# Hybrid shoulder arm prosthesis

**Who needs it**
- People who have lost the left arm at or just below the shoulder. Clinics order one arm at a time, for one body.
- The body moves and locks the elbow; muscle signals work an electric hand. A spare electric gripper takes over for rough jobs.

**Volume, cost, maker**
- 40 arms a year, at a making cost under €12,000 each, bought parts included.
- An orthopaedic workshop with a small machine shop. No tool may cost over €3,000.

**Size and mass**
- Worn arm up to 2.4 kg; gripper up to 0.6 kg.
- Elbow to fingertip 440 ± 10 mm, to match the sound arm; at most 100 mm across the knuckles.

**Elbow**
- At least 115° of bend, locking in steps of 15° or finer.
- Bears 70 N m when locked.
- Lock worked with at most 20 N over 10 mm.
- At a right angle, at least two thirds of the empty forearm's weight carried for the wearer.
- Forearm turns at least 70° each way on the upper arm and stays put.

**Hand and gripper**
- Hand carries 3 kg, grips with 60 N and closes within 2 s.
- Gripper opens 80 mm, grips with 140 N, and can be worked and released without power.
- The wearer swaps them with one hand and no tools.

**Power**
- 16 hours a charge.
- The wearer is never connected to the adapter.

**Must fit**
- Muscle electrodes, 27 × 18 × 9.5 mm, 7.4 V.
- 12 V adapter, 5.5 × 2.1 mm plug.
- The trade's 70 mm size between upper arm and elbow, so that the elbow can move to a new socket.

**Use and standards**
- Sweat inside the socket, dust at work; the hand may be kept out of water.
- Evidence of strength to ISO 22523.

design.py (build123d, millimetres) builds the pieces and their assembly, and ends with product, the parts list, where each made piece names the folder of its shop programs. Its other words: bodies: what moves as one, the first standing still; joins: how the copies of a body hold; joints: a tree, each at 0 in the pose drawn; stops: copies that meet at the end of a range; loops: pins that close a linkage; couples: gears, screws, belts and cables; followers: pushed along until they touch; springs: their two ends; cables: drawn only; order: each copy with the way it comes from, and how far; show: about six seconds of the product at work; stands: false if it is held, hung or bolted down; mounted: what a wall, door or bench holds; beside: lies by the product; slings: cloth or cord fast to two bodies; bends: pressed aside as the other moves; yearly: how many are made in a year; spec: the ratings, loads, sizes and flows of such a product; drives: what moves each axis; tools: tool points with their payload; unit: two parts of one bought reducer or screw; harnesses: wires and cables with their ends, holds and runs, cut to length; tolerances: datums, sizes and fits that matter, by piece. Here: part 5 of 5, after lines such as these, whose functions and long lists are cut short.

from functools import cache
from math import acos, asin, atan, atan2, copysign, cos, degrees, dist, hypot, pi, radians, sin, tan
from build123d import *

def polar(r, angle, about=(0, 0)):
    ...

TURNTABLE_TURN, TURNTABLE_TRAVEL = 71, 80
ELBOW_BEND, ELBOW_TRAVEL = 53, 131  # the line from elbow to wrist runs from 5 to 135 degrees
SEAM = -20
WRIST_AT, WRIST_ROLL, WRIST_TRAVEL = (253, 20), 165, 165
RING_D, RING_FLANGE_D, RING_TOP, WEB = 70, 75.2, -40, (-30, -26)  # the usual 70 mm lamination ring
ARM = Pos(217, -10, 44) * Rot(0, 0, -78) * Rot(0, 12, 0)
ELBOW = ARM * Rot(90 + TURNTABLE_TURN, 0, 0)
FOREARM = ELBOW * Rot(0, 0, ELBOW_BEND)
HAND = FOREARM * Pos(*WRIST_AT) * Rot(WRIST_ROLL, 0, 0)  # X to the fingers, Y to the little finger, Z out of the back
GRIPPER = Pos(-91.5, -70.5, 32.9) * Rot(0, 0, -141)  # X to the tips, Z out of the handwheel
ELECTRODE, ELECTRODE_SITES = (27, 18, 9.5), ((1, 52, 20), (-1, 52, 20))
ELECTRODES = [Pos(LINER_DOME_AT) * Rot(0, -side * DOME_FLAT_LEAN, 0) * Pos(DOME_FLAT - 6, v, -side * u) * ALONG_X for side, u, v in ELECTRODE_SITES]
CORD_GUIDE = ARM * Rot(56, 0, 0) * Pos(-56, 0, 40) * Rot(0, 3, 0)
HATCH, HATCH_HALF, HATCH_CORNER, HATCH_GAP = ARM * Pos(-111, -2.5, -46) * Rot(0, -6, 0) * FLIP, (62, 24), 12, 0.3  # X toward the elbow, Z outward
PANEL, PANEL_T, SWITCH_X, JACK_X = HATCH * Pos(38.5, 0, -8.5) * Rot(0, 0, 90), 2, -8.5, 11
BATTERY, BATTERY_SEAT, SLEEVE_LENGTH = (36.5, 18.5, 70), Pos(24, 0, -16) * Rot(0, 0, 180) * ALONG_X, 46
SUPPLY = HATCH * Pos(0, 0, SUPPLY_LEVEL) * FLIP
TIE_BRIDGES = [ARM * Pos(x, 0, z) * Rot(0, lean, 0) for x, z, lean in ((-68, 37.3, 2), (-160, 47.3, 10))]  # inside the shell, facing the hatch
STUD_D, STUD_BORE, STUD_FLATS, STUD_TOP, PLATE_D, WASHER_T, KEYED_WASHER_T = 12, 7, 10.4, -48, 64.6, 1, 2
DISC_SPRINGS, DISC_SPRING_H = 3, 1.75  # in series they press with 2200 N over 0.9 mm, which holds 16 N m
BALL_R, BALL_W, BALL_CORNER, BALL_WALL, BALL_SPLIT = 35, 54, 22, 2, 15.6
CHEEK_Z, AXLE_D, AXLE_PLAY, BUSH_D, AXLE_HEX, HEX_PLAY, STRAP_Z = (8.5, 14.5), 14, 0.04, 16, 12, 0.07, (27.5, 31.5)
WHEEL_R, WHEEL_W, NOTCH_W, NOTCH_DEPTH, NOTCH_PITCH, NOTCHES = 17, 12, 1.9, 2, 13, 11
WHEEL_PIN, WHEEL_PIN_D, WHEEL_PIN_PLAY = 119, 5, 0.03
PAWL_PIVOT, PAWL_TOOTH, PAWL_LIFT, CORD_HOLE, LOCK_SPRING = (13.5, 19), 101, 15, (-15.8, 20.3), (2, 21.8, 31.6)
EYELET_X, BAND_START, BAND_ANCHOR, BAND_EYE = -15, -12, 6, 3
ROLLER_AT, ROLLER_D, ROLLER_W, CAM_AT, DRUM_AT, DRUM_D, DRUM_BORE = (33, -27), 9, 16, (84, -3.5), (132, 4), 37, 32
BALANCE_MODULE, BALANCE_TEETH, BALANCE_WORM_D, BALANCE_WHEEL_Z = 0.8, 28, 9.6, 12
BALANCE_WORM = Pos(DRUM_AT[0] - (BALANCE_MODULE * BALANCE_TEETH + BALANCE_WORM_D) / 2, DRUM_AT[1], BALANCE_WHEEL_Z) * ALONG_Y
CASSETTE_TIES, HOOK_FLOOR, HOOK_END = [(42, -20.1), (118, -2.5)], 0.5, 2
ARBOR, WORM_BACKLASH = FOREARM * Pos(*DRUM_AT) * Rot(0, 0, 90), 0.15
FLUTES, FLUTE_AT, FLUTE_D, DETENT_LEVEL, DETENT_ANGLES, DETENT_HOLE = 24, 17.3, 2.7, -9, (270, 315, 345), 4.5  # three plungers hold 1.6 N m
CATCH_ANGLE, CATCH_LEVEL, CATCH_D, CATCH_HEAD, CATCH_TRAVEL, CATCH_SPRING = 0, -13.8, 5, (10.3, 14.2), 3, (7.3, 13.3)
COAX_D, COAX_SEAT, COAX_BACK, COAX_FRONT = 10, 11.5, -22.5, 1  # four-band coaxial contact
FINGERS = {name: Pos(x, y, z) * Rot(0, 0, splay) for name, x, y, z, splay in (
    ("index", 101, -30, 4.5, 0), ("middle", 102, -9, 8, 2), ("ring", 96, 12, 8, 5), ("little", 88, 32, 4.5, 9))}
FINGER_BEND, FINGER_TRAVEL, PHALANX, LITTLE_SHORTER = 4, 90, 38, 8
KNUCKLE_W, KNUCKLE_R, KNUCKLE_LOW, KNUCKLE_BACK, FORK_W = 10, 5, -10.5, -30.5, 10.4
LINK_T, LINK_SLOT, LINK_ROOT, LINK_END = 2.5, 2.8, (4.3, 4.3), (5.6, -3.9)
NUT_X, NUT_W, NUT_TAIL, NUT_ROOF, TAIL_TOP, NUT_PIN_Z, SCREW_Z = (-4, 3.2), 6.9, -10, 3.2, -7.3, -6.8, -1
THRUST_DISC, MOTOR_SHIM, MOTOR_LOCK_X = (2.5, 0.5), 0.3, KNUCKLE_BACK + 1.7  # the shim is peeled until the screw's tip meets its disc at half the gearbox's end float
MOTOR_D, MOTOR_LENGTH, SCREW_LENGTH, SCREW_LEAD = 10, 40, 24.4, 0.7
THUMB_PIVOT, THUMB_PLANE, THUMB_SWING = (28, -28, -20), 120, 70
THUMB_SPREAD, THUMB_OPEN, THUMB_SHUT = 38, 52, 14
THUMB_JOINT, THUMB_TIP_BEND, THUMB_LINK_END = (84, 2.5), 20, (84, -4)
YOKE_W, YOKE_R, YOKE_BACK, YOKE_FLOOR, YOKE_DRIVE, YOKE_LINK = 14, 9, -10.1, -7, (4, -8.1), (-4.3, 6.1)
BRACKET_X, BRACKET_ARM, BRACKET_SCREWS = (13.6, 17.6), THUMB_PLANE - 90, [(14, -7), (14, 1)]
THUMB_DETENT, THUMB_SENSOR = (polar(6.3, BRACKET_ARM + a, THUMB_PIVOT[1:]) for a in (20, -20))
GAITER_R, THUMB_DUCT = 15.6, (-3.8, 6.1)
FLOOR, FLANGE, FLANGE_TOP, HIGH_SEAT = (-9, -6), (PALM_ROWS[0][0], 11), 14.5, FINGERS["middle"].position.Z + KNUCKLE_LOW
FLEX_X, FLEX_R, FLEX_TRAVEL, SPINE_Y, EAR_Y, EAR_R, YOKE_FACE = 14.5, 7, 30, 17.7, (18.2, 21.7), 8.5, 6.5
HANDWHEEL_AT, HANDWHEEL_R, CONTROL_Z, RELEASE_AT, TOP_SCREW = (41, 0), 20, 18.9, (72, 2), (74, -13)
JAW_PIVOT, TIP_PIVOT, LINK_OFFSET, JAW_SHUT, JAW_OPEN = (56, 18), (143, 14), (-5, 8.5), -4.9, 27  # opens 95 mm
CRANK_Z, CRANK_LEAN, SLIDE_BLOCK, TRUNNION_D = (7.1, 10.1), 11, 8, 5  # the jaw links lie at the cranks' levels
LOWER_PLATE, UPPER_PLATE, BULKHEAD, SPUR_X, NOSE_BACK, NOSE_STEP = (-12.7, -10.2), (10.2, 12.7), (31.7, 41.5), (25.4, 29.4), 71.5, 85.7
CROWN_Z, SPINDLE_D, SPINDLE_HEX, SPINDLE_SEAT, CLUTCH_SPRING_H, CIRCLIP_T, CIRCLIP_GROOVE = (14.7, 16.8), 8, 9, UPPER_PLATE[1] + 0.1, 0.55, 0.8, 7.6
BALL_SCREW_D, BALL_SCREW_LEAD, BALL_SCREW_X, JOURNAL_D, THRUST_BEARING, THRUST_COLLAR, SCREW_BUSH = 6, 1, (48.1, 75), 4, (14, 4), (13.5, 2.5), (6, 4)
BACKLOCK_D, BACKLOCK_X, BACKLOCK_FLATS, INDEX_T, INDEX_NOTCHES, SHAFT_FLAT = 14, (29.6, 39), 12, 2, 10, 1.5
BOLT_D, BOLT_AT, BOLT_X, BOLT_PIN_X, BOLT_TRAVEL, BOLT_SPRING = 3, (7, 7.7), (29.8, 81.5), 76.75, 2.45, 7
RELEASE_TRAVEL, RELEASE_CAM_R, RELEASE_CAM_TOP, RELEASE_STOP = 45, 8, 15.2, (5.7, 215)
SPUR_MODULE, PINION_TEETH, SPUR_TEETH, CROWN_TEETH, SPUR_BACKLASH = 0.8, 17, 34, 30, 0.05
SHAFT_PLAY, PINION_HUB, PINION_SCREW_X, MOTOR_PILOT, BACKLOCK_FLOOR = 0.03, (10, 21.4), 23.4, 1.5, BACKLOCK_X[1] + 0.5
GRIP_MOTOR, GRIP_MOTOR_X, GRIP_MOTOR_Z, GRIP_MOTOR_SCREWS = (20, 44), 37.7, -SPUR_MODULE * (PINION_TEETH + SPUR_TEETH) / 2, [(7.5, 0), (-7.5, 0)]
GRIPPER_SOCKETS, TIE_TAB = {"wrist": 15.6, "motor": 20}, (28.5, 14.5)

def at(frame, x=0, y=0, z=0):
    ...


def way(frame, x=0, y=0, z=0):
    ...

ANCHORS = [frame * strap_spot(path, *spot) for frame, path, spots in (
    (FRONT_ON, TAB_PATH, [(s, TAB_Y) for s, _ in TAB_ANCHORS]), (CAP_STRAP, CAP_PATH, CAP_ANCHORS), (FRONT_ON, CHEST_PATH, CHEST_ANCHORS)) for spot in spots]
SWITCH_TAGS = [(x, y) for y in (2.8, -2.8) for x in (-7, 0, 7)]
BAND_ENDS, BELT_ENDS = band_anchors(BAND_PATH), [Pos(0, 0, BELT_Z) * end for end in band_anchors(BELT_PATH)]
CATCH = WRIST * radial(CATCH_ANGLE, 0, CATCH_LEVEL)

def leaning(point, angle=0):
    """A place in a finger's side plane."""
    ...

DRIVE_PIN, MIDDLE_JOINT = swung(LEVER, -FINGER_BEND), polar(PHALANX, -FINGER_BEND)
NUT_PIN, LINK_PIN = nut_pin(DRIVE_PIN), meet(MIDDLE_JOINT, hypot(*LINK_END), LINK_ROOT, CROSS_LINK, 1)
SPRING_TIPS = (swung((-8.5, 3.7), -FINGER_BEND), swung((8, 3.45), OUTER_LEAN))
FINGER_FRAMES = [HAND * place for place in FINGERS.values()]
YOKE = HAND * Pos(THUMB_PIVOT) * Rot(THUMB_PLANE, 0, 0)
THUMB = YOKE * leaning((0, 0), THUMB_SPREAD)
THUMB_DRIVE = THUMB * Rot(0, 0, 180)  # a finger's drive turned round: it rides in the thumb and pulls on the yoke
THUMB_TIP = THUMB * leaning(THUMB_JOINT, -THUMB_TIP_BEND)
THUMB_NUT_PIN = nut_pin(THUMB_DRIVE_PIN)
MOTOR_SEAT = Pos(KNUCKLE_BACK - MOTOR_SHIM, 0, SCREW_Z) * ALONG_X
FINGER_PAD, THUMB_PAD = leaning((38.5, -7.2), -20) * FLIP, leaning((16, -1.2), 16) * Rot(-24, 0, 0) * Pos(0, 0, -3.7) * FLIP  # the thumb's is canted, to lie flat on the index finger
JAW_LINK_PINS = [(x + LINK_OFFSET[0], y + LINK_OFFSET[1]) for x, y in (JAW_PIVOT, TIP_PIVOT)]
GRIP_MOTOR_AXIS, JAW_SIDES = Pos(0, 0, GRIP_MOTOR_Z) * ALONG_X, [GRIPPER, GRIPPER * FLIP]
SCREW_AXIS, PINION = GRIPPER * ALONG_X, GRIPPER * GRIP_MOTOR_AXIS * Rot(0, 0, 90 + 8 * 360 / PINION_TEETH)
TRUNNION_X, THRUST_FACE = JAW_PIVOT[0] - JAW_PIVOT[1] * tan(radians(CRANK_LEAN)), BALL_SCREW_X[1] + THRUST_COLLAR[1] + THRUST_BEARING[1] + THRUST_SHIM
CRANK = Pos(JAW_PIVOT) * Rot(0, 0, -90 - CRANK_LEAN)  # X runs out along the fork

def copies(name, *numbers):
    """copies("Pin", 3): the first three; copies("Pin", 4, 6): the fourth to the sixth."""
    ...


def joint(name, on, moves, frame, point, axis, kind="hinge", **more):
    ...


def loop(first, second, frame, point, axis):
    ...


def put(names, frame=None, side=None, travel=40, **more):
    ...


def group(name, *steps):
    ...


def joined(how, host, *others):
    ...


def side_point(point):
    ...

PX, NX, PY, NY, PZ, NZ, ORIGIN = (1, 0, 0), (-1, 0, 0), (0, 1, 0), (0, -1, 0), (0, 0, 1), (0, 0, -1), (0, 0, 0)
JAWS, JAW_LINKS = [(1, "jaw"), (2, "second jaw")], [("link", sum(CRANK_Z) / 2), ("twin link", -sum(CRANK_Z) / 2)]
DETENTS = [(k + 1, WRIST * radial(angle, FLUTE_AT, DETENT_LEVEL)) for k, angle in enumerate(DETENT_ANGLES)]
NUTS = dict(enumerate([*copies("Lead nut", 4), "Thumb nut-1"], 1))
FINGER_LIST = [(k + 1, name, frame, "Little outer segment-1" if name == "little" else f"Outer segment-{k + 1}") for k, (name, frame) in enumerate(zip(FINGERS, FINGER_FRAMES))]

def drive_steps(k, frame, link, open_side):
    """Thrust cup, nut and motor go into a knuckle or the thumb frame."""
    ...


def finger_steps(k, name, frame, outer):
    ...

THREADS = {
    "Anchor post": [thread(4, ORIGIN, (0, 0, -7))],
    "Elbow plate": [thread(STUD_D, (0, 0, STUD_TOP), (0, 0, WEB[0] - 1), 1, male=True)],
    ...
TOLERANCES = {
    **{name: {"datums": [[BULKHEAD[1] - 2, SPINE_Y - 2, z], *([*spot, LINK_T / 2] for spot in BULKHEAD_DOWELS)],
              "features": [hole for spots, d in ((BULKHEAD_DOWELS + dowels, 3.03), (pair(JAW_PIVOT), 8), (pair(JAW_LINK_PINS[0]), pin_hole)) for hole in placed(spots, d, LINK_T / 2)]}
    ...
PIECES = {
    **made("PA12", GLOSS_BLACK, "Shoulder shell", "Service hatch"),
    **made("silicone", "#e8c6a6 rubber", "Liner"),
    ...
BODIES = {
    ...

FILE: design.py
    "pinion": ["Gripper motor shaft-1", "Motor pinion-1", "Pinion set screw-1"],
    "handwheel": ["Handwheel-1", "Handwheel spindle-1", "Clutch spring-1", "Clutch circlip-1"],
    "crown gear": ["Crown gear-1"],
    "release": ["Release cam-1", "Release stop pin-1", "Release lever-1", "Lever set screw-1"],
    "release bolt": ["Release bolt-1", "Bolt pin-1"],
}

# Set screws, the finger motors' noses, the ball nut, and the screws of cheeks, axle, bands, knuckles and plugs are set with threadlocker.
JOINS = [
    *(["Lamination ring-1", "Shoulder shell-1", how] for how in ("glue", "snap")), *joined("snap", "Service hatch-1", "Battery-1", "Power switch-1"),
    *joined("press", "Liner-1", *copies("Electrode", 2)),
    *joined("press", "Service hatch-1", *copies("Supply board insert", 2)), *joined("press", "Shoulder shell-1", *copies("Hatch insert", 2)),  # set hot
    *joined("sew", "Chest band-1", "Underarm pad-1", "Neck strap-1", "Adjusting strap-1"),
    ["Buckle tab-1", "Buckle-1", "sew"],  # the tab is looped round its bar and sewn to itself
    ["Turntable stop pin-1", "Elbow plate-1", "press"], ["Cord eyelet-1", "Ball cover-1", "glue"],
    ["Elbow bumper-1", "Bumper pin-1", "press"], ["Cable sleeve-1", "Elbow plate-1", "press"],  # rubber, drawn as fitted; plate and cheek grip the sleeve
    *([f"Axle bush-{k}", f"Elbow cheek-{k}", "press"] for k in (1, 2)),
    *joined("press", "Pawl pin-1", *copies("Elbow cheek", 2)), *joined("press", "Bumper pin-1", *copies("Elbow cheek", 2)),
    ["Wheel pin-1", "Elbow axle-1", "press"],
    *joined("press", "Cassette-1", "Roller pin-1", "Cam pin-1", "Arbor bush-1", "Worm bush-1"), ["Drum lid-1", "Spring drum-1", "press"], ["Arbor pin-1", "Spring arbor-1", "press"],
    *joined("press", "Thumbwheel pin-1", "Balance worm-1", "Thumbwheel-1"),
    ["Band insert-1", "Ball cover-1", "press"], *joined("press", "Twin cam-1", *copies("Band insert", 2, 3)),  # set hot
    ["Wrist ring-1", "Forearm shell-1", "glue"],
    ["Wrist ring-1", "Wrist coupling-1", "press"], ["Catch button-1", "Wrist catch-1", "glue"],
    *([f"Wrist stop pin-{k}", f"Wrist plug-{k}", "press"] for k in (1, 2)),
    ["Coaxial socket-1", "Wrist plug-1", "press"], ["Programme button-1", "Back cover-1", "glue"], ["Wrist cuff-1", "Wrist plate-1", "glue"],
    *joined("press", "Hand chassis-1", *copies("Hand plug dowel", 2)), *joined("press", "Gripper yoke-1", *copies("Gripper plug dowel", 2)),
    *(join for k, _, _, outer in FINGER_LIST for join in (
        *joined("press", f"Knuckle-{k}", *copies("Knuckle bearing", 2 * k - 1, 2 * k), f"Link pin-{k}", f"Thrust cup-{k}"),
        *joined("press", f"First segment-{k}", f"Knuckle pin-{k}", f"Drive pin-{k}", f"Joint pin-{k}"),
        *joined("press", outer, f"Tip link pin-{k}", f"Spring sleeve-{k}"), [f"Finger pad-{k}", outer, "glue"])),
    *([f"Nut pin-{k}", nut, "press"] for k, nut in NUTS.items()),
    ["Thumb plunger-1", "Thumb bracket-1", "press"], ["Thumb sensor-1", "Thumb bracket-1", "glue"],
    *joined("press", "Thumb yoke-1", "Thumb pin-1", "Thumb link pin-1", "Thumb drive pin-1"),
    *joined("press", "Thumb frame-1", "Thumb bush-1", "Thrust cup-5"), *([f"Thrust disc-{k}", f"Thrust cup-{k}", "glue"] for k in NUTS),
    ["Thumb magnet-1", "Thumb yoke-1", "glue"], ["Thumb gaiter-1", "Thumb shell-1", "glue"], ["Finger pad-5", "Thumb tip-1", "glue"],
    ["Thumb joint pin-1", "Thumb shell-1", "press"], ["Thumb tip pin-1", "Thumb tip-1", "press"],
    ["Coaxial socket-2", "Wrist plug-2", "press"], *joined("glue", "Gripper spine-1", *copies("Flexion washer", 2)),
    *joined("glue", "Backlock shaft-1", "Spur wheel-1", "Ball screw-1"),  # slip fits with retaining compound; the flats carry the torque
    *joined("press", "Gripper spine-1", *copies("Frame dowel", 2), *copies("Frame dowel", 5, 6), "Tail bush-1"),
    *joined("press", "Gripper nose-1", *copies("Frame dowel", 3, 4), *copies("Frame dowel", 7, 8), *copies("Guide rod", 2), "Screw bush-1"),
    *joined("press", "Lower plate-1", *copies("Jaw bush", 2), *copies("Jaw link pin", 2)), *joined("press", "Upper plate-1", *copies("Jaw bush", 3, 4), "Tail bush-2"),
    *(join for k, _ in JAWS for join in ([f"Jaw shaft-{k}", f"Jaw arm-{k}", "press"], [f"Tip pin-{k}", f"Gripper tip-{k}", "press"],
                                         [f"Retaining washer-{k}", f"Clevis pin-{k}", "snap"], [f"Tip pad-{k}", f"Gripper tip-{k}", "glue"])),
    ["Release stop pin-1", "Release cam-1", "press"], ["Bolt pin-1", "Release bolt-1", "press"],
    ["Handwheel-1", "Handwheel spindle-1", "glue"], ["Clutch circlip-1", "Handwheel spindle-1", "snap"], ["Cable sleeve-2", "Gripper yoke-1", "press"],
]

JOINTS = [
    joint("turntable", "socket", "elbow", ARM, (WEB[1], 0, 0), PX, range=[-TURNTABLE_TRAVEL - TURNTABLE_TURN, TURNTABLE_TRAVEL - TURNTABLE_TURN],
          holds_by=["Lower friction washer-1", "Elbow plate-1"]),
    joint("lock", "elbow", "pawl", ELBOW, PAWL_PIVOT, NZ, range=[0, PAWL_LIFT]),
    joint("elbow", "elbow", "forearm", ELBOW, ORIGIN, PZ, range=[-ELBOW_BEND, ELBOW_TRAVEL - ELBOW_BEND], after={"lock": PAWL_LIFT, "turntable": -TURNTABLE_TURN},
          holds_by=["Lock pawl-1", "Lock wheel-1"]),
    joint("roller", "forearm", "roller", FOREARM, ROLLER_AT, PZ),
    joint("cam", "forearm", "cam", FOREARM, CAM_AT, PZ),
    joint("drum", "forearm", "drum", FOREARM, DRUM_AT, PZ),
    joint("arbor", "forearm", "arbor", FOREARM, DRUM_AT, PZ),
    joint("thumbwheel", "forearm", "thumbwheel", FOREARM * BALANCE_WORM, (0, 0, -18), PZ),
    # Only with the catch pressed does the wrist click on to half a turn, where the hand comes off.
    joint("wrist", "forearm", "hand", HAND, (DETENT_LEVEL, 0, 0), PX, range=[-WRIST_TRAVEL, WRIST_TRAVEL], holds_by=["Wrist plunger ball-1", "Wrist plug-1"]),
    *(joint(f"wrist detent {k}", "forearm", f"wrist detent {k}", place, ORIGIN, PZ, "slide", range=[0, 0.8]) for k, place in DETENTS),
    joint("wrist catch", "forearm", "wrist catch", CATCH, (0, 0, 19.5), NZ, "slide", range=[0, CATCH_TRAVEL]),
    *(item for _, name, frame, _ in FINGER_LIST for item in (
        joint(name, "hand", name, frame, ORIGIN, PY, range=[-FINGER_BEND, FINGER_TRAVEL - FINGER_BEND]),
        joint(f"{name} middle joint", name, f"{name} tip", frame, side_point(MIDDLE_JOINT), PY),
        joint(f"{name} cross link", "hand", f"{name} cross link", frame, side_point(LINK_ROOT), PY),
        joint(f"{name} nut", "hand", f"{name} nut", frame, (NUT_PIN[0], 0, SCREW_Z), PX, "slide", range=[-23 - NUT_PIN[0], -9.4 - NUT_PIN[0]]),
        joint(f"{name} drive link", f"{name} nut", f"{name} drive link", frame, side_point(NUT_PIN), PY),
        joint(f"{name} screw", "hand", f"{name} screw", frame * MOTOR_SEAT, ORIGIN, PZ))),
    joint("thumb swing", "hand", "thumb yoke", YOKE, (YOKE_BACK + 1.5, 0, 0), PX, range=[0, THUMB_SWING], holds_by=["Thumb plunger ball-1", "Thumb yoke-1"]),
    joint("thumb detent", "hand", "thumb detent", HAND, (BRACKET_X[1], *THUMB_DETENT), NX, "slide", range=[0, 0.6]),
    joint("thumb", "thumb yoke", "thumb", THUMB, ORIGIN, PY, range=[THUMB_SPREAD - THUMB_OPEN, THUMB_SPREAD - THUMB_SHUT]),
    joint("thumb tip", "thumb", "thumb tip", THUMB, side_point(THUMB_JOINT), PY),
    joint("thumb link", "thumb yoke", "thumb link", YOKE, side_point(YOKE_LINK), PY),
    joint("thumb nut", "thumb", "thumb nut", THUMB_DRIVE, (THUMB_NUT_PIN[0], 0, SCREW_Z), PX, "slide", range=[-18.1 - THUMB_NUT_PIN[0], -11 - THUMB_NUT_PIN[0]]),
    joint("thumb drive link", "thumb nut", "thumb drive link", THUMB_DRIVE, side_point(THUMB_NUT_PIN), PY),
    joint("thumb screw", "thumb", "thumb screw", THUMB_DRIVE * MOTOR_SEAT, ORIGIN, PZ),
    joint("gripper flexion", "socket", "gripper plug", GRIPPER, (FLEX_X, 0), PY, range=[-FLEX_TRAVEL, FLEX_TRAVEL], holds_by=["Flexion cone-1", "Gripper yoke-1"], lifted=True),
    *(item for (_, name), side in zip(JAWS, JAW_SIDES) for item in (
        joint(name, "socket", name, side, JAW_PIVOT, PZ, range=[JAW_SHUT, JAW_OPEN]),
        joint(f"{name} block", name, f"{name} block", side * CRANK, (dist(JAW_PIVOT, (TRUNNION_X, 0)), 0, -sum(CRANK_Z) / 2), PX, "slide", range=[-0.4, 0.45]),
        joint(f"{name} tip", name, f"{name} tip", side, TIP_PIVOT, PZ),
        *(joint(f"{name} {link}", "socket", f"{name} {link}", side, (*JAW_LINK_PINS[0], z), PZ) for link, z in JAW_LINKS))),
    joint("ball nut", "socket", "ball nut", GRIPPER, (TRUNNION_X, 0), PX, "slide", range=[-1.8, 8.8]),
    joint("ball screw", "socket", "ball screw", SCREW_AXIS, (0, 0, THRUST_FACE), PZ),
    joint("backlock", "socket", "backlock", SCREW_AXIS, (0, 0, sum(BACKLOCK_X) / 2), PZ, after={"release": RELEASE_TRAVEL}, holds_by=["Release bolt-1", "Index disc-1"]),
    joint("pinion", "socket", "pinion", PINION, (0, 0, GRIP_MOTOR_X), PZ),
    joint("handwheel", "socket", "crown gear", GRIPPER, (*HANDWHEEL_AT, UPPER_PLATE[1]), PZ),
    joint("handwheel clutch", "crown gear", "handwheel", GRIPPER, (*HANDWHEEL_AT, sum(CROWN_Z) / 2), PZ, holds_by=["Clutch spring-1", "Crown gear-1"]),
    joint("release", "socket", "release", GRIPPER, (*RELEASE_AT, UPPER_PLATE[1]), NZ, range=[0, RELEASE_TRAVEL], holds_by=["Bolt pin-1", "Release cam-1"]),
    joint("release bolt", "socket", "release bolt", GRIPPER, (BOLT_PIN_X, *BOLT_AT), PX, "slide", range=[0, BOLT_TRAVEL]),
]

ORDER = [
    put("Shoulder shell-1"), put(copies("Hatch insert", 2), HATCH, PZ, 10), put("Lamination ring-1", ARM, PX, 25), put("Lower friction washer-1", ARM, PX, 15),
    group("elbow", put("Elbow cheek-2"), put(["Axle bush-2", "Pawl pin-1", "Bumper pin-1", "Toggle wire-1"], ELBOW, PZ, 20), put(["Elbow bumper-1", "Toggle screw-1"], ELBOW, PZ, 30),
          group("axle", put("Elbow axle-1"), put("Lock wheel-1", ELBOW, PZ, 45), put("Wheel pin-1", FOREARM * Rot(0, 0, WHEEL_PIN), PX, 35)),
          put("@axle", ELBOW, PZ), put("Lock pawl-1", ELBOW, PZ, 45),
          group("inner cheek", put("Elbow cheek-1"), put("Axle bush-1", ELBOW, NZ, 12)), put("@inner cheek", ELBOW, PZ),
          put("Cable sleeve-1", ELBOW, NX, 10), put("Elbow plate-1", ELBOW, NX, 15), put([*copies("Cheek screw", 4), "Turntable stop pin-1"], ELBOW, NX),
          put("Lock spring-1", ELBOW, PY, 10), put("Ball cover-1", ELBOW, NZ, 55), put(["Cord eyelet-1", "Band insert-1"], ELBOW, PY, 10), put(copies("Elbow cover screw", 3, 4), ELBOW, NZ, 25),
          put("Ball lid-1", ELBOW, PZ, 25), put(copies("Elbow cover screw", 2), ELBOW, PZ, 25),
          put("Forearm strap-1", ELBOW, PZ, 10), put("Forearm strap-2", ELBOW, NZ, 10)),
    put("@elbow", ARM, PX), group("turntable nut", put("Turntable nut-1"), put("Nut brake screw-1", ELBOW, PY, 10)),
    *(put(name, path=[way(ARM, -60), way(ARM, 0, 0, -70)]) for name in ("Upper friction washer-1", *copies("Disc spring", DISC_SPRINGS), "@turntable nut")),
    put("Forearm shell-1", FOREARM, PX, 90),
    *(put(f"{name}-{k}", ELBOW, side, 25) for name in ("Axle cap", "Axle screw") for k, side in ((1, PZ), (2, NZ))),
    group("balancer", put("Cassette-1"), put("Worm bush-1", FOREARM, NY, 25), put("Balance worm-1", FOREARM, PY, 50),
          *(put(name, FOREARM, NY, 15) for name in ("Worm washer-1", "Thumbwheel-1")), put("Thumbwheel pin-1", FOREARM, PX, 30),
          group("drum", put("Spring drum-1"), put("Spiral spring-1", FOREARM, PZ, 25), put("Drum lid-1", FOREARM, PZ, 10),
                put("Spring belt-1", in_place="wound"), *(put(name, FOREARM * BELT_ENDS[1], PZ, 10) for name in ("Drum washer-1", "Drum screw-1")),
                group("cam", put("Twin cam-1"), put("Band insert-2", FOREARM * BAND_ENDS[1], PZ, 8), put("Band insert-3", FOREARM * BELT_ENDS[0], PZ, 8)),
                put("@cam", FOREARM, PZ, 25), *(put(f"Band {name}-3", FOREARM * BELT_ENDS[0], PZ, 15) for name in ("washer", "screw")),
                put("Elbow band-1", in_place="wound"), *(put(f"Band {name}-2", FOREARM * BAND_ENDS[1], PZ, 6) for name in ("washer", "screw"))),
          put("@drum", FOREARM, PY, 50), put("Arbor bush-1", FOREARM, NZ, 10), put("Balance worm wheel-1", path=[way(FOREARM, 3), way(FOREARM, 0, 40)]), put("Spring arbor-1", FOREARM, PZ),
          put("Arbor pin-1", ARBOR, PX, 20), put("Band roller-1", FOREARM, PY), put(["Cam pin-1", "Roller pin-1"], FOREARM, PZ)),
    put("@balancer", FOREARM, NY, 60), put(copies("Cassette screw", 2), FOREARM, PZ, 25),
    *(put(f"Band {name}-1", ELBOW, PY, 10) for name in ("washer", "screw")),
    put("Scoop cover-1", FOREARM, (-0.72, 0.63, -0.29), 20), put(copies("Scoop screw", 2), FOREARM, PZ, 15),
    group("wrist receiver", put("Wrist coupling-1"),
          put("Catch spring-1", CATCH, PZ, 20), put("Wrist catch-1", CATCH, PZ, 20), put("Wrist O-ring-1", HAND, PX, 10), put("Wrist ring-1", HAND, PX, 20)),
    put("@wrist receiver", HAND, PX, 30), put("Catch button-1", CATCH, PZ, 15), put("Coaxial plug-1", HAND, PX, 30), put(copies("Contact screw", 2), HAND, PX, 25),
    group("liner", put("Liner-1"), *(put(f"Electrode-{k + 1}", place, PZ, 20) for k, place in enumerate(ELECTRODES))), put("@liner", Location(), NX, 220),
    group("hatch", put("Service hatch-1"), put(["Power switch-1", "Charging socket-1"], PANEL, PZ, 25), put("Charging socket nut-1", PANEL, NZ, 20),
          put(copies("Supply board insert", 2), SUPPLY, PZ, 10), put("Battery-1", HATCH, NX, 75), put("Supply board-1", SUPPLY, PZ, 10), put(copies("Supply board screw", 2), SUPPLY, PZ, 10)),
    put("@hatch", HATCH, PZ, 60), put(copies("Hatch screw", 2), HATCH, PZ, 15),
    group("harness", put("Chest band-1"), put("Underarm pad-1", Location(), PX), put("Neck strap-1", Location(), PY, 120),
          put("Adjusting strap-1", Location(), PZ, 20), put("Buckle-1", Location(), PX, 10), put("Buckle tab-1", in_place="threaded")),
    put("@harness", Location(), NX, 120), put("Cap strap-1", Location(), PY, 130),
    *(put(f"{name}-{k + 1}", anchor, side, 15) for k, anchor in enumerate(ANCHORS) for name, side in (("Anchor post", NZ), ("Anchor washer", PZ), ("Anchor screw", PZ))),
    group("hand", put("Hand chassis-1"), put(copies("Hand plug dowel", 2), HAND, NX, 10), put("Motor saddle-1", HAND, PZ),
          group("thumb", put("Thumb bracket-1"), put(["Thumb plunger-1", "Thumb plunger ball-1"], HAND, PX, 10), put("Thumb sensor-1", HAND, PX, 10),
                group("yoke", put("Thumb yoke-1"), put("Thumb magnet-1", HAND, NX, 10)),
                put("Thumb shim-1", HAND, PX, 10), put("@yoke", HAND, PX, 15), *(put(name, HAND, PX, 25) for name in (*copies("Thumb disc spring", 3), "Thumb pivot-1")),
                put("Thumb lock nut-1", HAND, NX, 10),
                group("thumb drive", put("Thumb frame-1"), put("Thumb bush-1", THUMB, PY, 15), *drive_steps(5, THUMB_DRIVE, "Thumb drive link-1", PY),
                      put("Thumb shell-1", THUMB, PX, 60), put(copies("Thumb shell screw", 2), THUMB, NX, 20), put("Thumb link-1", THUMB, PX, 100),
                      put("Thumb tip-1", THUMB, PX, 20), put(["Thumb joint pin-1", "Thumb tip pin-1"], THUMB, PY, 20), put("Finger pad-5", THUMB_TIP * THUMB_PAD, PZ, 10)),
                put("@thumb drive", HAND, PX, 25), put(["Thumb pin-1", "Thumb link pin-1", "Thumb drive pin-1"], THUMB, NY, 20), put("Thumb gaiter-1", THUMB, PX, 130)),
          put("@thumb", HAND, NZ, 30), put(copies("Bracket screw", 2), HAND, PZ),
          *(step for finger in FINGER_LIST for step in finger_steps(*finger)),
          put("Knuckle bar-1", HAND, PZ), put(copies("Bar screw", 2), HAND, NZ, 15), put("Hand board-1", HAND, PZ, 20), put(copies("Saddle screw", 2), HAND, PZ),
          group("cuff", put("Wrist cuff-1"), put("Wrist plate-1", HAND, NX, 10)), put("@cuff", HAND, NX, 30),
          group("hand plug", put("Wrist plug-1"), put(["Coaxial socket-1", "Wrist stop pin-1"], HAND, NX, 20)), put("@hand plug", HAND, NX, 10), put(copies("Hand plug screw", 3), HAND, NX, 30),
          put("Back cover-1", HAND, PZ), put("Programme button-1", HAND, PZ, 10), put("Palm cover-1", path=[way(HAND, 0, 0, -6), way(HAND, 25, 40, -40)]), put(copies("Palm screw", 2), HAND, NZ, 25)),
    put("@hand", HAND, PX, 25, turn={"at": at(HAND), "axis": way(HAND, 1), "angle": 180}, aside=dict.fromkeys(BODIES["wrist catch"], way(CATCH, 0, 0, -CATCH_TRAVEL))),
    *(put([f"Wrist plunger-{k}", f"Wrist plunger ball-{k}"], place, PZ, 15) for k, place in DETENTS),
    group("gripper", put("Gripper spine-1"), put("Tail bush-1", GRIPPER, PX, 10),
          put(["Backlock-1", "Backlock shaft-1"], GRIPPER, NX), put("Index disc-1", path=[way(GRIPPER, -6.5), way(GRIPPER, 0, 0, 25)]),
          put("Spur wheel-1", path=[way(GRIPPER, -4.1), way(GRIPPER, 0, 0, 25)]),
          group("ball screw", put(["Ball screw-1", "Ball nut-1"]), put("Nut carrier-1", GRIPPER, NX, 30),
                *(put(f"Thrust {name}-{k}", GRIPPER, side, 20) for k, side in ((1, NX), (2, PX)) for name in ("collar", "bearing")), put("Thrust shim-1", GRIPPER, PX, 20),
                *(put(f"Slide block-{k + 1}", side, NZ, 8) for k, side in enumerate(JAW_SIDES))),
          put("@ball screw", GRIPPER, PX, 20),
          group("nose", put("Gripper nose-1"), put(["Screw bush-1", *copies("Guide rod", 2), "Bolt spring-1"], GRIPPER, NX, 20),
                group("bolt", put("Release bolt-1"), put("Bolt pin-1", GRIPPER, PZ, 8)), put("@bolt", GRIPPER, NX, 15)),
          put("@nose", GRIPPER, PX, 50),
          group("lower plate", put("Lower plate-1"), put(copies("Jaw bush", 2), GRIPPER, PZ, 10)), put("@lower plate", GRIPPER, PX, 70),
          put(copies("Frame dowel", 4), GRIPPER, NZ, 8), put(copies("Plate screw", 4), GRIPPER, NZ, 15),
          group("upper plate", put("Upper plate-1"), put([*copies("Jaw bush", 3, 4), "Tail bush-2"], GRIPPER, PZ, 10)), put("@upper plate", GRIPPER, PZ, 20),
          put(copies("Frame dowel", 5, 8), GRIPPER, PZ, 8), put(copies("Plate screw", 5, 7), GRIPPER, PZ, 15),
          *(step for (k, name), side in zip(JAWS, JAW_SIDES) for step in (
              group(name, put(f"Jaw arm-{k}"), put(f"Gripper tip-{k}", GRIPPER, PX, 20), put(f"Tip pin-{k}", GRIPPER, PZ, 20), put(f"Tip pad-{k}", side, NY, 5)),
              put(f"@{name}", side * CRANK, NX), put(f"Jaw shaft-{k}", GRIPPER, PZ, 30),
              put(copies("Jaw link", 2 * k - 1, 2 * k), side, PY, 15), put(f"Link spacer-{k}", side, PY, 15), put(f"Jaw link pin-{k}", GRIPPER, PZ, 30),
              put(f"Clevis pin-{k}", side, NZ, 25), put(f"Retaining washer-{k}", side, NX, 6),
              put(f"Jaw cover-{k}", side, PY), put(copies("Jaw cover screw", 2 * k - 1, 2 * k), side, PY, 20))),
          group("release cam", put("Release cam-1"), put("Release stop pin-1", GRIPPER, NZ, 8)), put("@release cam", GRIPPER, PZ, 10),

          group("top cover", put("Gripper top cover-1"), group("handwheel", put("Handwheel spindle-1"), put("Handwheel-1", GRIPPER, PZ, 10)), put("@handwheel", GRIPPER, PZ, 15),
                *(put(name, GRIPPER, NZ, 30) for name in ("Crown gear-1", "Clutch spring-1", "Clutch circlip-1"))),
          put("@top cover", GRIPPER, PZ), put("Top case screw-1", GRIPPER, PZ, 15), put("Release lever-1", GRIPPER, PZ, 10), put("Lever set screw-1", GRIPPER, PX, 10),
          put(["Gripper motor-1", "Gripper motor shaft-1"], path=[way(GRIPPER, MOTOR_PILOT + 0.2), way(GRIPPER, 0, 0, -25)]), put(copies("Motor screw", 2), GRIPPER, NX),
          put("Motor pinion-1", GRIPPER, NX, 10), put("Pinion set screw-1", PINION, PX, 10),
          put(copies("Board spacer", 2), GRIPPER, NZ, 10), put("Gripper board-1", GRIPPER, NZ, 10), put(copies("Gripper board screw", 2), GRIPPER, NZ, 10),
          *(put(f"Flexion washer-{k + 1}", side, PY, 1) for k, side in enumerate(JAW_SIDES)),
          group("gripper plug", put("Wrist plug-2"), put(["Coaxial socket-2", "Wrist stop pin-2"], GRIPPER, NX, 20),
                group("gripper yoke", put("Gripper yoke-1"), put(copies("Gripper plug dowel", 2), GRIPPER, NX, 10)), put("@gripper yoke", GRIPPER, PX, 10),
                put("Cable sleeve-2", GRIPPER, PX, 10), put(copies("Gripper plug screw", 3), GRIPPER, NX, 25)),
          put("@gripper plug", GRIPPER, NX, 20),
          *(put(name, side, PY, 20) for (k, _), side in zip(JAWS, JAW_SIDES) for name in (f"Flexion cone-{k}", *copies("Flexion spring", 2 * k - 1, 2 * k), f"Flexion screw-{k}")),
          put("Gripper bottom cover-1", GRIPPER, NZ, 25), put([*copies("Case screw", 2), "Front case screw-1"], GRIPPER, NZ, 25)),
    put("@gripper", GRIPPER, PZ, 20),
]

# Rails: the pack gives 7.4 V through a 3 A time-lag fuse and the rocker switch, which cuts every drive; the electrodes have a 0.125 A branch;
# the hand board makes 3.3 V, 30 mA, and the gripper board 3.3 V, 5 mA. Both fuses sit in holders.
# A 12 V adapter feeds the jack, and the supply board's charger makes 8.4 V, 1 A of it while the pack's thermistor reads 0 to 50 C.
# The rocker puts both poles of the pack either on the arm or on the charger, so no wire ever joins the electrodes to the adapter.
# Supply and both electrode signals run down the arm harness and over the wrist's slip ring to the hand or the gripper.
# Each finger motor has a bridge limited to 1 A and an encoder input, on one lead; the thumb's lead also takes the swing sensor.
# The controller tightens the fingers in turn, 2 A in all. The gripper's bridge reports its current and is cut after 0.3 s at its 3 A limit.
# The lead screws lock themselves and the gripper has a backlock, so there are no brakes. The controllers' firmware is no part of this design
def wire_end(copy, by, frame, point, out, **more):
    return {"on": copy, "by": by, "at": at(frame, *point), "out": way(frame, *out), **more}


def board_end(board, ref, **more):
    return {"board": f"{board} board-1", "ref": ref, **more}


def hold(frame, point, along, **how):
    return {**how, "at": at(frame, *point), "along": way(frame, *along)}


def led(frame, *points):
    return [at(frame, *point) for point in points]


def slip_ring_end(copy, frame, x, out):
    return wire_end(copy, "solder", frame, (x, 0, 0), out, pins={str(k + 1): at(frame, x, *polar(1.5, 45 + 90 * k)) for k in range(4)})


def motor_wires(k):
    return [[net, f"motor.{pin + 1}", f"board.{pin + 1}", f"AWG32 silicone {colour}", amps] for pin, (net, colour, amps) in enumerate(
        [(f"M{k}A", "red", 0.4), (f"M{k}B", "black", 0.4), ("+3V3", "orange", 0.01), ("GND", "brown", 0.01), (f"ENC{k}", "green", 0.001)])]


def finger_lead(k, name, socket, length, *points):
    return {"name": f"{name.capitalize()} lead", "after": "Saddle screw-2",
            "ends": {"motor": wire_end(f"Finger motor-{k}", "lead", FINGER_FRAMES[k - 1] * MOTOR_SEAT, (0, 0, -MOTOR_LENGTH), NZ), "board": board_end("Hand", f"J{socket}")},
            "runs": [["motor", length, *led(HAND, *points), "board"]], "wires": motor_wires(socket)}


def electrode_lead(k, name, socket, signal, *route, **more):
    return {"name": f"{name} electrode lead", "after": f"Electrode-{k}",
            "ends": {"board": board_end("Supply", socket, keyed="coloured sleeve"),
                     "electrode": wire_end(f"Electrode-{k}", "JST SH 3", ELECTRODES[k - 1], (-ELECTRODE[0] / 2 - 4, 0, 7.6), NX, row=way(ELECTRODES[k - 1], *PY), keyed="coloured sleeve")},
            "runs": [["board", *route, at(ELECTRODES[k - 1], -40, 0, 14), "electrode"]], **more,
            "cables": [{"kind": "3x0.05 screened cable", "d": 1.8, "from": "board", "to": "electrode",
                        "cores": [["+7V4E", "1", "1", "red", 0.001], ["GND", "2", "2", "black", 0.001], [signal, "3", "3", "white", 0.001]]}]}


ARM_NETS = [("+7V4", "red", 2), ("GND", "black", 2), ("OPEN", "white", 0.001), ("CLOSE", "yellow", 0.001)]
WRIST_WIRES = [[ARM_NETS[k][0], f"wrist.{k + 1}", f"board.{pin + 1}", f"AWG28 silicone {ARM_NETS[k][1]}", ARM_NETS[k][2] / 2] for pin, k in enumerate((0, 0, 1, 1, 2, 3))]
HARNESSES = [
    {"name": "Battery lead", "after": "Supply board screw-2",
     "ends": {"pack": wire_end("Battery-1", "lead", HATCH * BATTERY_SEAT, (0, -5, BATTERY[2]), (0, -0.5, 0.87)), "board": board_end("Supply", "J1")},
     "runs": [["pack", 66, *led(HATCH, (-49.5, 0, -33), (-38, 0, -53)), "board"]],
     "wires": [["PACK", "pack.1", "board.1", "AWG22 silicone red", 2], ["MINUS", "pack.2", "board.2", "AWG22 silicone black", 2],
               ["NTC", "pack.3", "board.4", "AWG28 silicone white", 0.001], ["CGND", "pack.4", "board.5", "AWG28 silicone brown", 0.001]]},
    {"name": "Panel", "after": "Supply board screw-2",
     "ends": {"board": board_end("Supply", "J2"),
              "switch": wire_end("Power switch-1", "solder", PANEL, (SWITCH_X, 0, PANEL_T - 17.1), NZ,
                                 pins={str(k + 1): at(PANEL, SWITCH_X + x, y, PANEL_T - 17.1) for k, (x, y) in enumerate(SWITCH_TAGS)}),
              "jack": wire_end("Charging socket-1", "solder", PANEL, (JACK_X, 0, PANEL_T - 13), NZ, row=way(PANEL, *PX), pitch=4)},
     "runs": [["board", 62, *led(HATCH, (33, -5, -58)), "switch"], ["board", 66, *led(HATCH, (33, 8, -57)), "jack"]],
     "wires": [*([net, f"board.{k + 1}", f"switch.{tag}", f"AWG24 silicone {colour}", amps] for k, (net, tag, colour, amps) in enumerate(
                   [("+7V4", 1, "red", 2), ("GND", 4, "black", 2), ("FUSED", 2, "orange", 2), ("MINUS", 5, "grey", 2), ("BAT", 3, "yellow", 1), ("CGND", 6, "brown", 1)])),
               ["CGND", "board.7", "jack.2", "AWG24 silicone brown", 1], ["ADAPTER", "board.8", "jack.1", "AWG24 silicone blue", 1]]},
    electrode_lead(1, "Front", "J3", "OPEN", 125, *led(ARM, (-120, -12, 14), (-112, 16, 22), (-130, 10, 35)), "shell", 76, *led(ARM, (-186, -8, 46)),
                   holds={"shell": hold(TIE_BRIDGES[1], (0, 0, -3.9), NX, tie="Shoulder shell-1")}),
    electrode_lead(2, "Rear", "J4", "CLOSE", 135, *led(ARM, (-142, -12, 14), (-162, 2, 6), (-168, -6, -22))),
    {"name": "Arm", "after": "Cheek screw-4",
     "ends": {"board": board_end("Supply", "J5", fitted_in_place=True),
              "wrist": wire_end("Coaxial plug-1", "JST PH 4", HAND, (COAX_BACK, 0, 0), NX, row=way(HAND, *PY))},
     "holds": {"upper arm": hold(TIE_BRIDGES[0], (0, 0, -4.4), PX, tie="Shoulder shell-1", after="Turntable nut-1"),
               "cheek": hold(ELBOW, (SEAM, 0, sum(CHEEK_Z) / 2), PZ, by="Cable sleeve-1"),
               "elbow": hold(FOREARM, (*CASSETTE_TIES[0], 19.5), PX, tie="Cassette-1", after="Cassette screw-2"),
               "forearm": hold(FOREARM, (*CASSETTE_TIES[1], 19.5), PX, tie="Cassette-1", after="Cassette screw-2"),
               "shell": hold(FOREARM, (170, 15.6, 24.6), PX, by="tape", on="Forearm shell-1", after="Axle screw-2")},
     "runs": [["board", 125, *led(ARM, (-108, -8, 10), (-115, 15, 22), (-92, 6, 31)), "upper arm", 83, *led(ARM, (-56, 0, 20), (-54, 0, 6), (STUD_TOP, 0, 0), (SEAM - 6, 0, 0)), "cheek",
               80, *led(ELBOW, (-14, 0, 18.5), (-6.5, 7, 18.3), (4, 10, 18.3)), "elbow", 85, *led(FOREARM, (56, -12, 20)), "forearm",
               58, "shell", 110, *led(FOREARM, (185, 33, 10), (195, 22, -12), (205, 10, -2), (218, 19, 2)), "wrist"]],
     "wires": [[net, f"board.{k + 1}", f"wrist.{k + 1}", f"AWG{24 if amps > 1 else 28} silicone {colour}", amps] for k, (net, colour, amps) in enumerate(ARM_NETS)]},
    {"name": "Hand lead", "after": "Coaxial socket-1",
     "ends": {"wrist": slip_ring_end("Coaxial socket-1", HAND, COAX_FRONT, PX), "board": board_end("Hand", "J6", after="Hand plug screw-3")},
     "runs": [{"via": ["wrist", 38, *led(HAND, (FLANGE[1], 0, 1), (16, 1, 10)), "board"], "cover": "sleeve"}],
     "wires": WRIST_WIRES},
    finger_lead(1, "index", 1, 24, (22, -27, 9)),
    finger_lead(2, "middle", 3, 24, (22, -8, 11)),
    finger_lead(3, "ring", 4, 24, (20, 10, 10.5)),
    finger_lead(4, "little", 5, 28, (13, 21.5, 9)),
    {"name": "Thumb lead", "after": "Saddle screw-2",
     "ends": {"motor": wire_end("Finger motor-5", "lead", THUMB, (MOTOR_LENGTH + MOTOR_SHIM - KNUCKLE_BACK, -3.4, -2), PX), "board": board_end("Hand", "J2", fitted_in_place=True),
              "sensor": wire_end("Thumb sensor-1", "lead", HAND, (BRACKET_X[0], *polar(0.8, 45, THUMB_SENSOR)), (-0.7, 0.5, 0.5))},
     "holds": {"thumb": hold(THUMB, (2 - KNUCKLE_BACK, *THUMB_DUCT), NX, by="Thumb shell-1"),
               "palm": hold(HAND, (25, -13.2, -7.5), (-0.7, 0, 0.7), tie="Hand chassis-1")},
     "runs": [["motor", 53, *led(THUMB, (75, THUMB_DUCT[0], 2), (68, *THUMB_DUCT)), "thumb", 58, *led(THUMB, (22, -7, 5), (8, -9, -1), (0, -8, -11)), "palm",
               29, *led(HAND, (21, -14.5, 8)), "board"], ["sensor", 38, *led(HAND, (11.5, -17, -15.5), (14, -8, -18), (24, -9, -14)), "palm"]],
     "wires": [*motor_wires(2), ["SWING", "sensor.1", "board.6", "AWG32 silicone blue", 0.001], ["GND", "sensor.2", "board.7", "AWG32 silicone brown", 0.001]]},
    {"name": "Gripper lead", "after": "Coaxial socket-2",
     "ends": {"wrist": slip_ring_end("Coaxial socket-2", GRIPPER, COAX_FRONT, PX), "board": board_end("Gripper", "J1", after="Flexion screw-2", fitted_in_place=True)},
     "holds": {"yoke": hold(GRIPPER, (YOKE_FACE, 0, 0), PX, by="Cable sleeve-2", after="Cable sleeve-2"),
               "tab": hold(GRIPPER, (*TIE_TAB, LOWER_PLATE[0] - 1.6), PX, tie="Lower plate-1", after="Flexion screw-2")},
     "runs": [["wrist", 3.5, "yoke"], {"via": ["yoke", 36, *led(GRIPPER, (FLEX_X, 1, 0), (20.5, 5, -5), (22.5, 10.5, -12)), "tab"], "cover": "braid"}, ["tab", 11, "board"]],
     "wires": WRIST_WIRES},
    {"name": "Gripper motor lead", "after": "Gripper board screw-2",
     "ends": {"motor": wire_end("Gripper motor-1", "lead", GRIPPER, (79.5, *polar(GRIP_MOTOR[0] / 2, -30, (0, GRIP_MOTOR_Z))), (0, *polar(1, -30))), "board": board_end("Gripper", "J2")},
     "runs": [["motor", 22, "board"]],
     "wires": [[net, f"motor.{k + 1}", f"board.{2 * k + pin}", f"AWG28 silicone {colour}", 1] for k, (net, colour) in enumerate([("MA", "red"), ("MB", "black")]) for pin in (1, 2)]},
]

product = {
    "name": "Hybrid shoulder arm prosthesis",
    "yearly": 40,
    "pieces": {name: {**piece, **({"threads": THREADS[name]} if name in THREADS else {})} for name, piece in PIECES.items()},
    "tolerances": TOLERANCES,
    "bodies": BODIES,
    "joins": JOINS,
    "joints": JOINTS,
    "stops": [
        *({"joint": "turntable", "at": end - TURNTABLE_TURN, "between": ["Turntable stop pin-1", "Lamination ring-1"]} for end in (-TURNTABLE_TRAVEL, TURNTABLE_TRAVEL)),
        *({"joint": "elbow", "at": end - ELBOW_BEND, "between": ["Lock wheel-1", "Elbow bumper-1"]} for end in (0, ELBOW_TRAVEL)),
        {"joint": "lock", "at": PAWL_LIFT, "between": ["Lock pawl-1", "Ball cover-1"]},
        *({"joint": "wrist", "at": end, "between": ["Wrist stop pin-1", "Wrist catch-1"]} for end in (-WRIST_TRAVEL, WRIST_TRAVEL)),
        {"joint": "wrist catch", "at": 0, "between": ["Wrist catch-1", "Wrist ring-1"]},
        {"joint": "wrist catch", "at": CATCH_TRAVEL, "between": ["Wrist catch-1", "Wrist coupling-1"]},
        *({"joint": "thumb swing", "at": end, "between": ["Thumb yoke-1", "Thumb bracket-1"]} for end in (0, THUMB_SWING)),
        *({"joint": "release", "at": end, "between": ["Release stop pin-1", "Upper plate-1"]} for end in (0, RELEASE_TRAVEL)),
    ],
    "loops": [
        *(loop(f"{name} cross link", f"{name} tip", frame, side_point(LINK_PIN), PY) for _, name, frame, _ in FINGER_LIST),
        # The finger spring keeps each drive pin at the end of its link's slot; a knock slides it along
        *(loop(f"{name} drive link", name, frame, side_point(DRIVE_PIN), PY) for _, name, frame, _ in FINGER_LIST),
        loop("thumb link", "thumb tip", THUMB, side_point(THUMB_LINK_END), PY), loop("thumb drive link", "thumb yoke", YOKE, side_point(YOKE_DRIVE), PY),
        *(loop(f"{name} {link}", f"{name} tip", side, (*JAW_LINK_PINS[1], z), PZ) for (_, name), side in zip(JAWS, JAW_SIDES) for link, z in JAW_LINKS),
        *(loop(f"{name} block", "ball nut", side, (TRUNNION_X, 0, -sum(CRANK_Z) / 2), PZ) for (_, name), side in zip(JAWS, JAW_SIDES)),
    ],
    "couples": [
        # Neither band is an endless belt: each is screwed down at both ends, and the eccentrics vary its ratio
        {"follows": "cam", "drive": "elbow", "between": ["Twin cam-1", "Ball cover-1"], "belt": "Elbow band-1", "crossed": True},  # seen from the forearm, the ball turns backward
        {"follows": "roller", "drive": "elbow", "between": ["Band roller-1", "Ball cover-1"], "belt": "Elbow band-1"},
        {"follows": "drum", "drive": "cam", "between": ["Spring drum-1", "Twin cam-1"], "belt": "Spring belt-1", "crossed": True},
        {"follows": "arbor", "drive": "thumbwheel", "ratio": 1 / BALANCE_TEETH, "between": ["Balance worm wheel-1", "Balance worm-1"]},
        *({"follows": f"{name} screw", "drive": f"{name} nut", "ratio": -360 / SCREW_LEAD, "between": [f"Lead screw-{k + 1}", NUTS[k + 1]]}
          for k, name in enumerate([*FINGERS, "thumb"])),
        {"follows": "ball screw", "drive": "ball nut", "ratio": -360 / BALL_SCREW_LEAD, "between": ["Ball screw-1", "Ball nut-1"], "unit": True},
        {"follows": "pinion", "drive": "ball screw", "ratio": -SPUR_TEETH / PINION_TEETH, "between": ["Motor pinion-1", "Spur wheel-1"]},
        {"follows": "handwheel", "drive": "ball screw", "ratio": SPUR_TEETH / CROWN_TEETH, "between": ["Crown gear-1", "Spur wheel-1"]},
    ],
    "followers": [
        *({"joint": f"wrist detent {k}", "between": [f"Wrist plunger ball-{k}", "Wrist plug-1"], "toward": -1} for k, _ in DETENTS),
        {"joint": "thumb detent", "between": ["Thumb plunger ball-1", "Thumb yoke-1"], "toward": -1},
        {"joint": "release bolt", "between": ["Bolt pin-1", "Release cam-1"], "toward": -1},
    ],
    "springs": [
        {"copy": "Lock spring-1", "from": ["elbow", at(ELBOW, LOCK_SPRING[0], LOCK_SPRING[2])], "to": ["pawl", at(ELBOW, *LOCK_SPRING[:2])]},
        {"copy": "Catch spring-1", "from": ["forearm", at(CATCH, 0, 0, CATCH_SPRING[0])], "to": ["wrist catch", at(CATCH, 0, 0, CATCH_SPRING[1])]},
        {"copy": "Bolt spring-1", "from": ["socket", at(GRIPPER, BOLT_X[1] + BOLT_SPRING, *BOLT_AT)], "to": ["release bolt", at(GRIPPER, BOLT_X[1], *BOLT_AT)]},
        {"copy": "Spiral spring-1", "from": ["arbor", at(ARBOR, 2, -0.4)], "to": ["drum", at(ARBOR, DRUM_D / 2 - 1, 0.4)]},
        *({"copy": f"Finger spring-{k}", "from": [name, at(frame * leaning(MIDDLE_JOINT), *side_point(SPRING_TIPS[0]))],
           "to": [f"{name} tip", at(frame * leaning(MIDDLE_JOINT), *side_point(SPRING_TIPS[1]))]} for k, name, frame, _ in FINGER_LIST),
    ],
    "slings": [["Elbow band-1", "elbow", "cam"], ["Spring belt-1", "cam", "drum"]],
    "bends": [["Toggle wire-1", "Lock pawl-1"]],
    "cables": [  # the lock cord slides through its guide as the turntable turns; its loose end is the pull
        {"d": 1.6, "finish": "#efe9dc fabric", "through": [
            ["pawl", at(ELBOW, CORD_HOLE[0], 24.3), way(ELBOW, 0, 1)], ["elbow", at(ELBOW, EYELET_X, BALL_R + 1), way(ELBOW, 0, 1)],
            ["elbow", at(ELBOW, SEAM - 3, 41.5), way(ELBOW, -1)],
            *(["socket", at(CORD_GUIDE, x, 0, x * x / 32 - 1.2), way(CORD_GUIDE, -16, 0, -x)] for x in (8, 0, -8)),
            ["socket", at(CORD_GUIDE, -14, -16, 16), way(CORD_GUIDE, 0.2, -0.7, 0.7)], ["socket", at(CORD_GUIDE, 9, -22, 20), way(CORD_GUIDE, 1, 0.3, -0.3)],
            ["socket", at(CORD_GUIDE, 14, -9, 9), way(CORD_GUIDE, -0.4, 0.7, -0.6)]]}],
    "drives": [
        # At the 1 A limit, 4.2 mN m x 25 x 0.8 gives 200 N on the greased M4 screw and its guide, on a lever of 8 mm; 16,800 rpm give 7.8 mm/s. The screw locks itself.
        *({"joint": name, "by": [f"Finger motor-{k + 1}", f"Lead screw-{k + 1}"], "rated": 0.6, "peak": 1.6, "speed": 56} for k, name in enumerate([*FINGERS, "thumb"])),
        # At the 3 A limit, 30 mN m x 5.4 x 2 x 0.85 gives 1550 N on the ball screw, shared by two cranks of 18 mm and jaws of 87 mm: 160 N at the tips.
        # 7,100 rpm give 11 mm/s at the nut and 100 mm/s at the tips. The backlock holds the grip.
        {"joint": "jaw", "by": ["Gripper motor-1", "Gripper motor shaft-1"], "rated": 4, "peak": 13.9, "speed": 34},
    ],
    "order": ORDER,
    "harnesses": HARNESSES,
    "show": [
        {"move": {"lock": PAWL_LIFT, "turntable": -45, **dict.fromkeys(FINGERS, -FINGER_BEND), "thumb": THUMB_SPREAD - THUMB_OPEN, "thumb swing": 0}, "seconds": 1.2},
        {"move": {"elbow": 2 * NOTCH_PITCH, "wrist": -60, "thumb swing": THUMB_SWING, "jaw": JAW_OPEN}, "seconds": 1.4},
        {"move": {"lock": 0, "index": 34, "middle": 39, "ring": 75, "little": 75, "thumb": 0, "jaw": JAW_SHUT}, "seconds": 1.4},
        {"move": {"lock": PAWL_LIFT, **dict.fromkeys(FINGERS, 0), "jaw": 0}, "seconds": 1.1},
        {"move": {"elbow": 0, "turntable": 0, "wrist": 0, "thumb swing": 0}, "seconds": 1.2},
        {"move": {"lock": 0}, "seconds": 0.2}],
    "tools": [{"on": "Hand chassis-1", "at": at(HAND, 95, 0, -35), "payload_kg": 3}],
    "spec": {
        "grams": 2700,  # an estimate: socket and harness 850, elbow and forearm 710, hand 600, gripper 540
        "volts": 7.4, "run_hours": 16,
        "loads": [{"joint": "elbow", "newton_metres": 70}],
        "work": [{"drive": "jaw", "by": "motor", "out": "second jaw", "travel": JAW_OPEN - JAW_SHUT}]},
    "mounted": ["Shoulder shell-1"],  # not bolted down: the wearer carries it by liner and harness
    "beside": ["Gripper spine-1"],
    "stands": False,
}
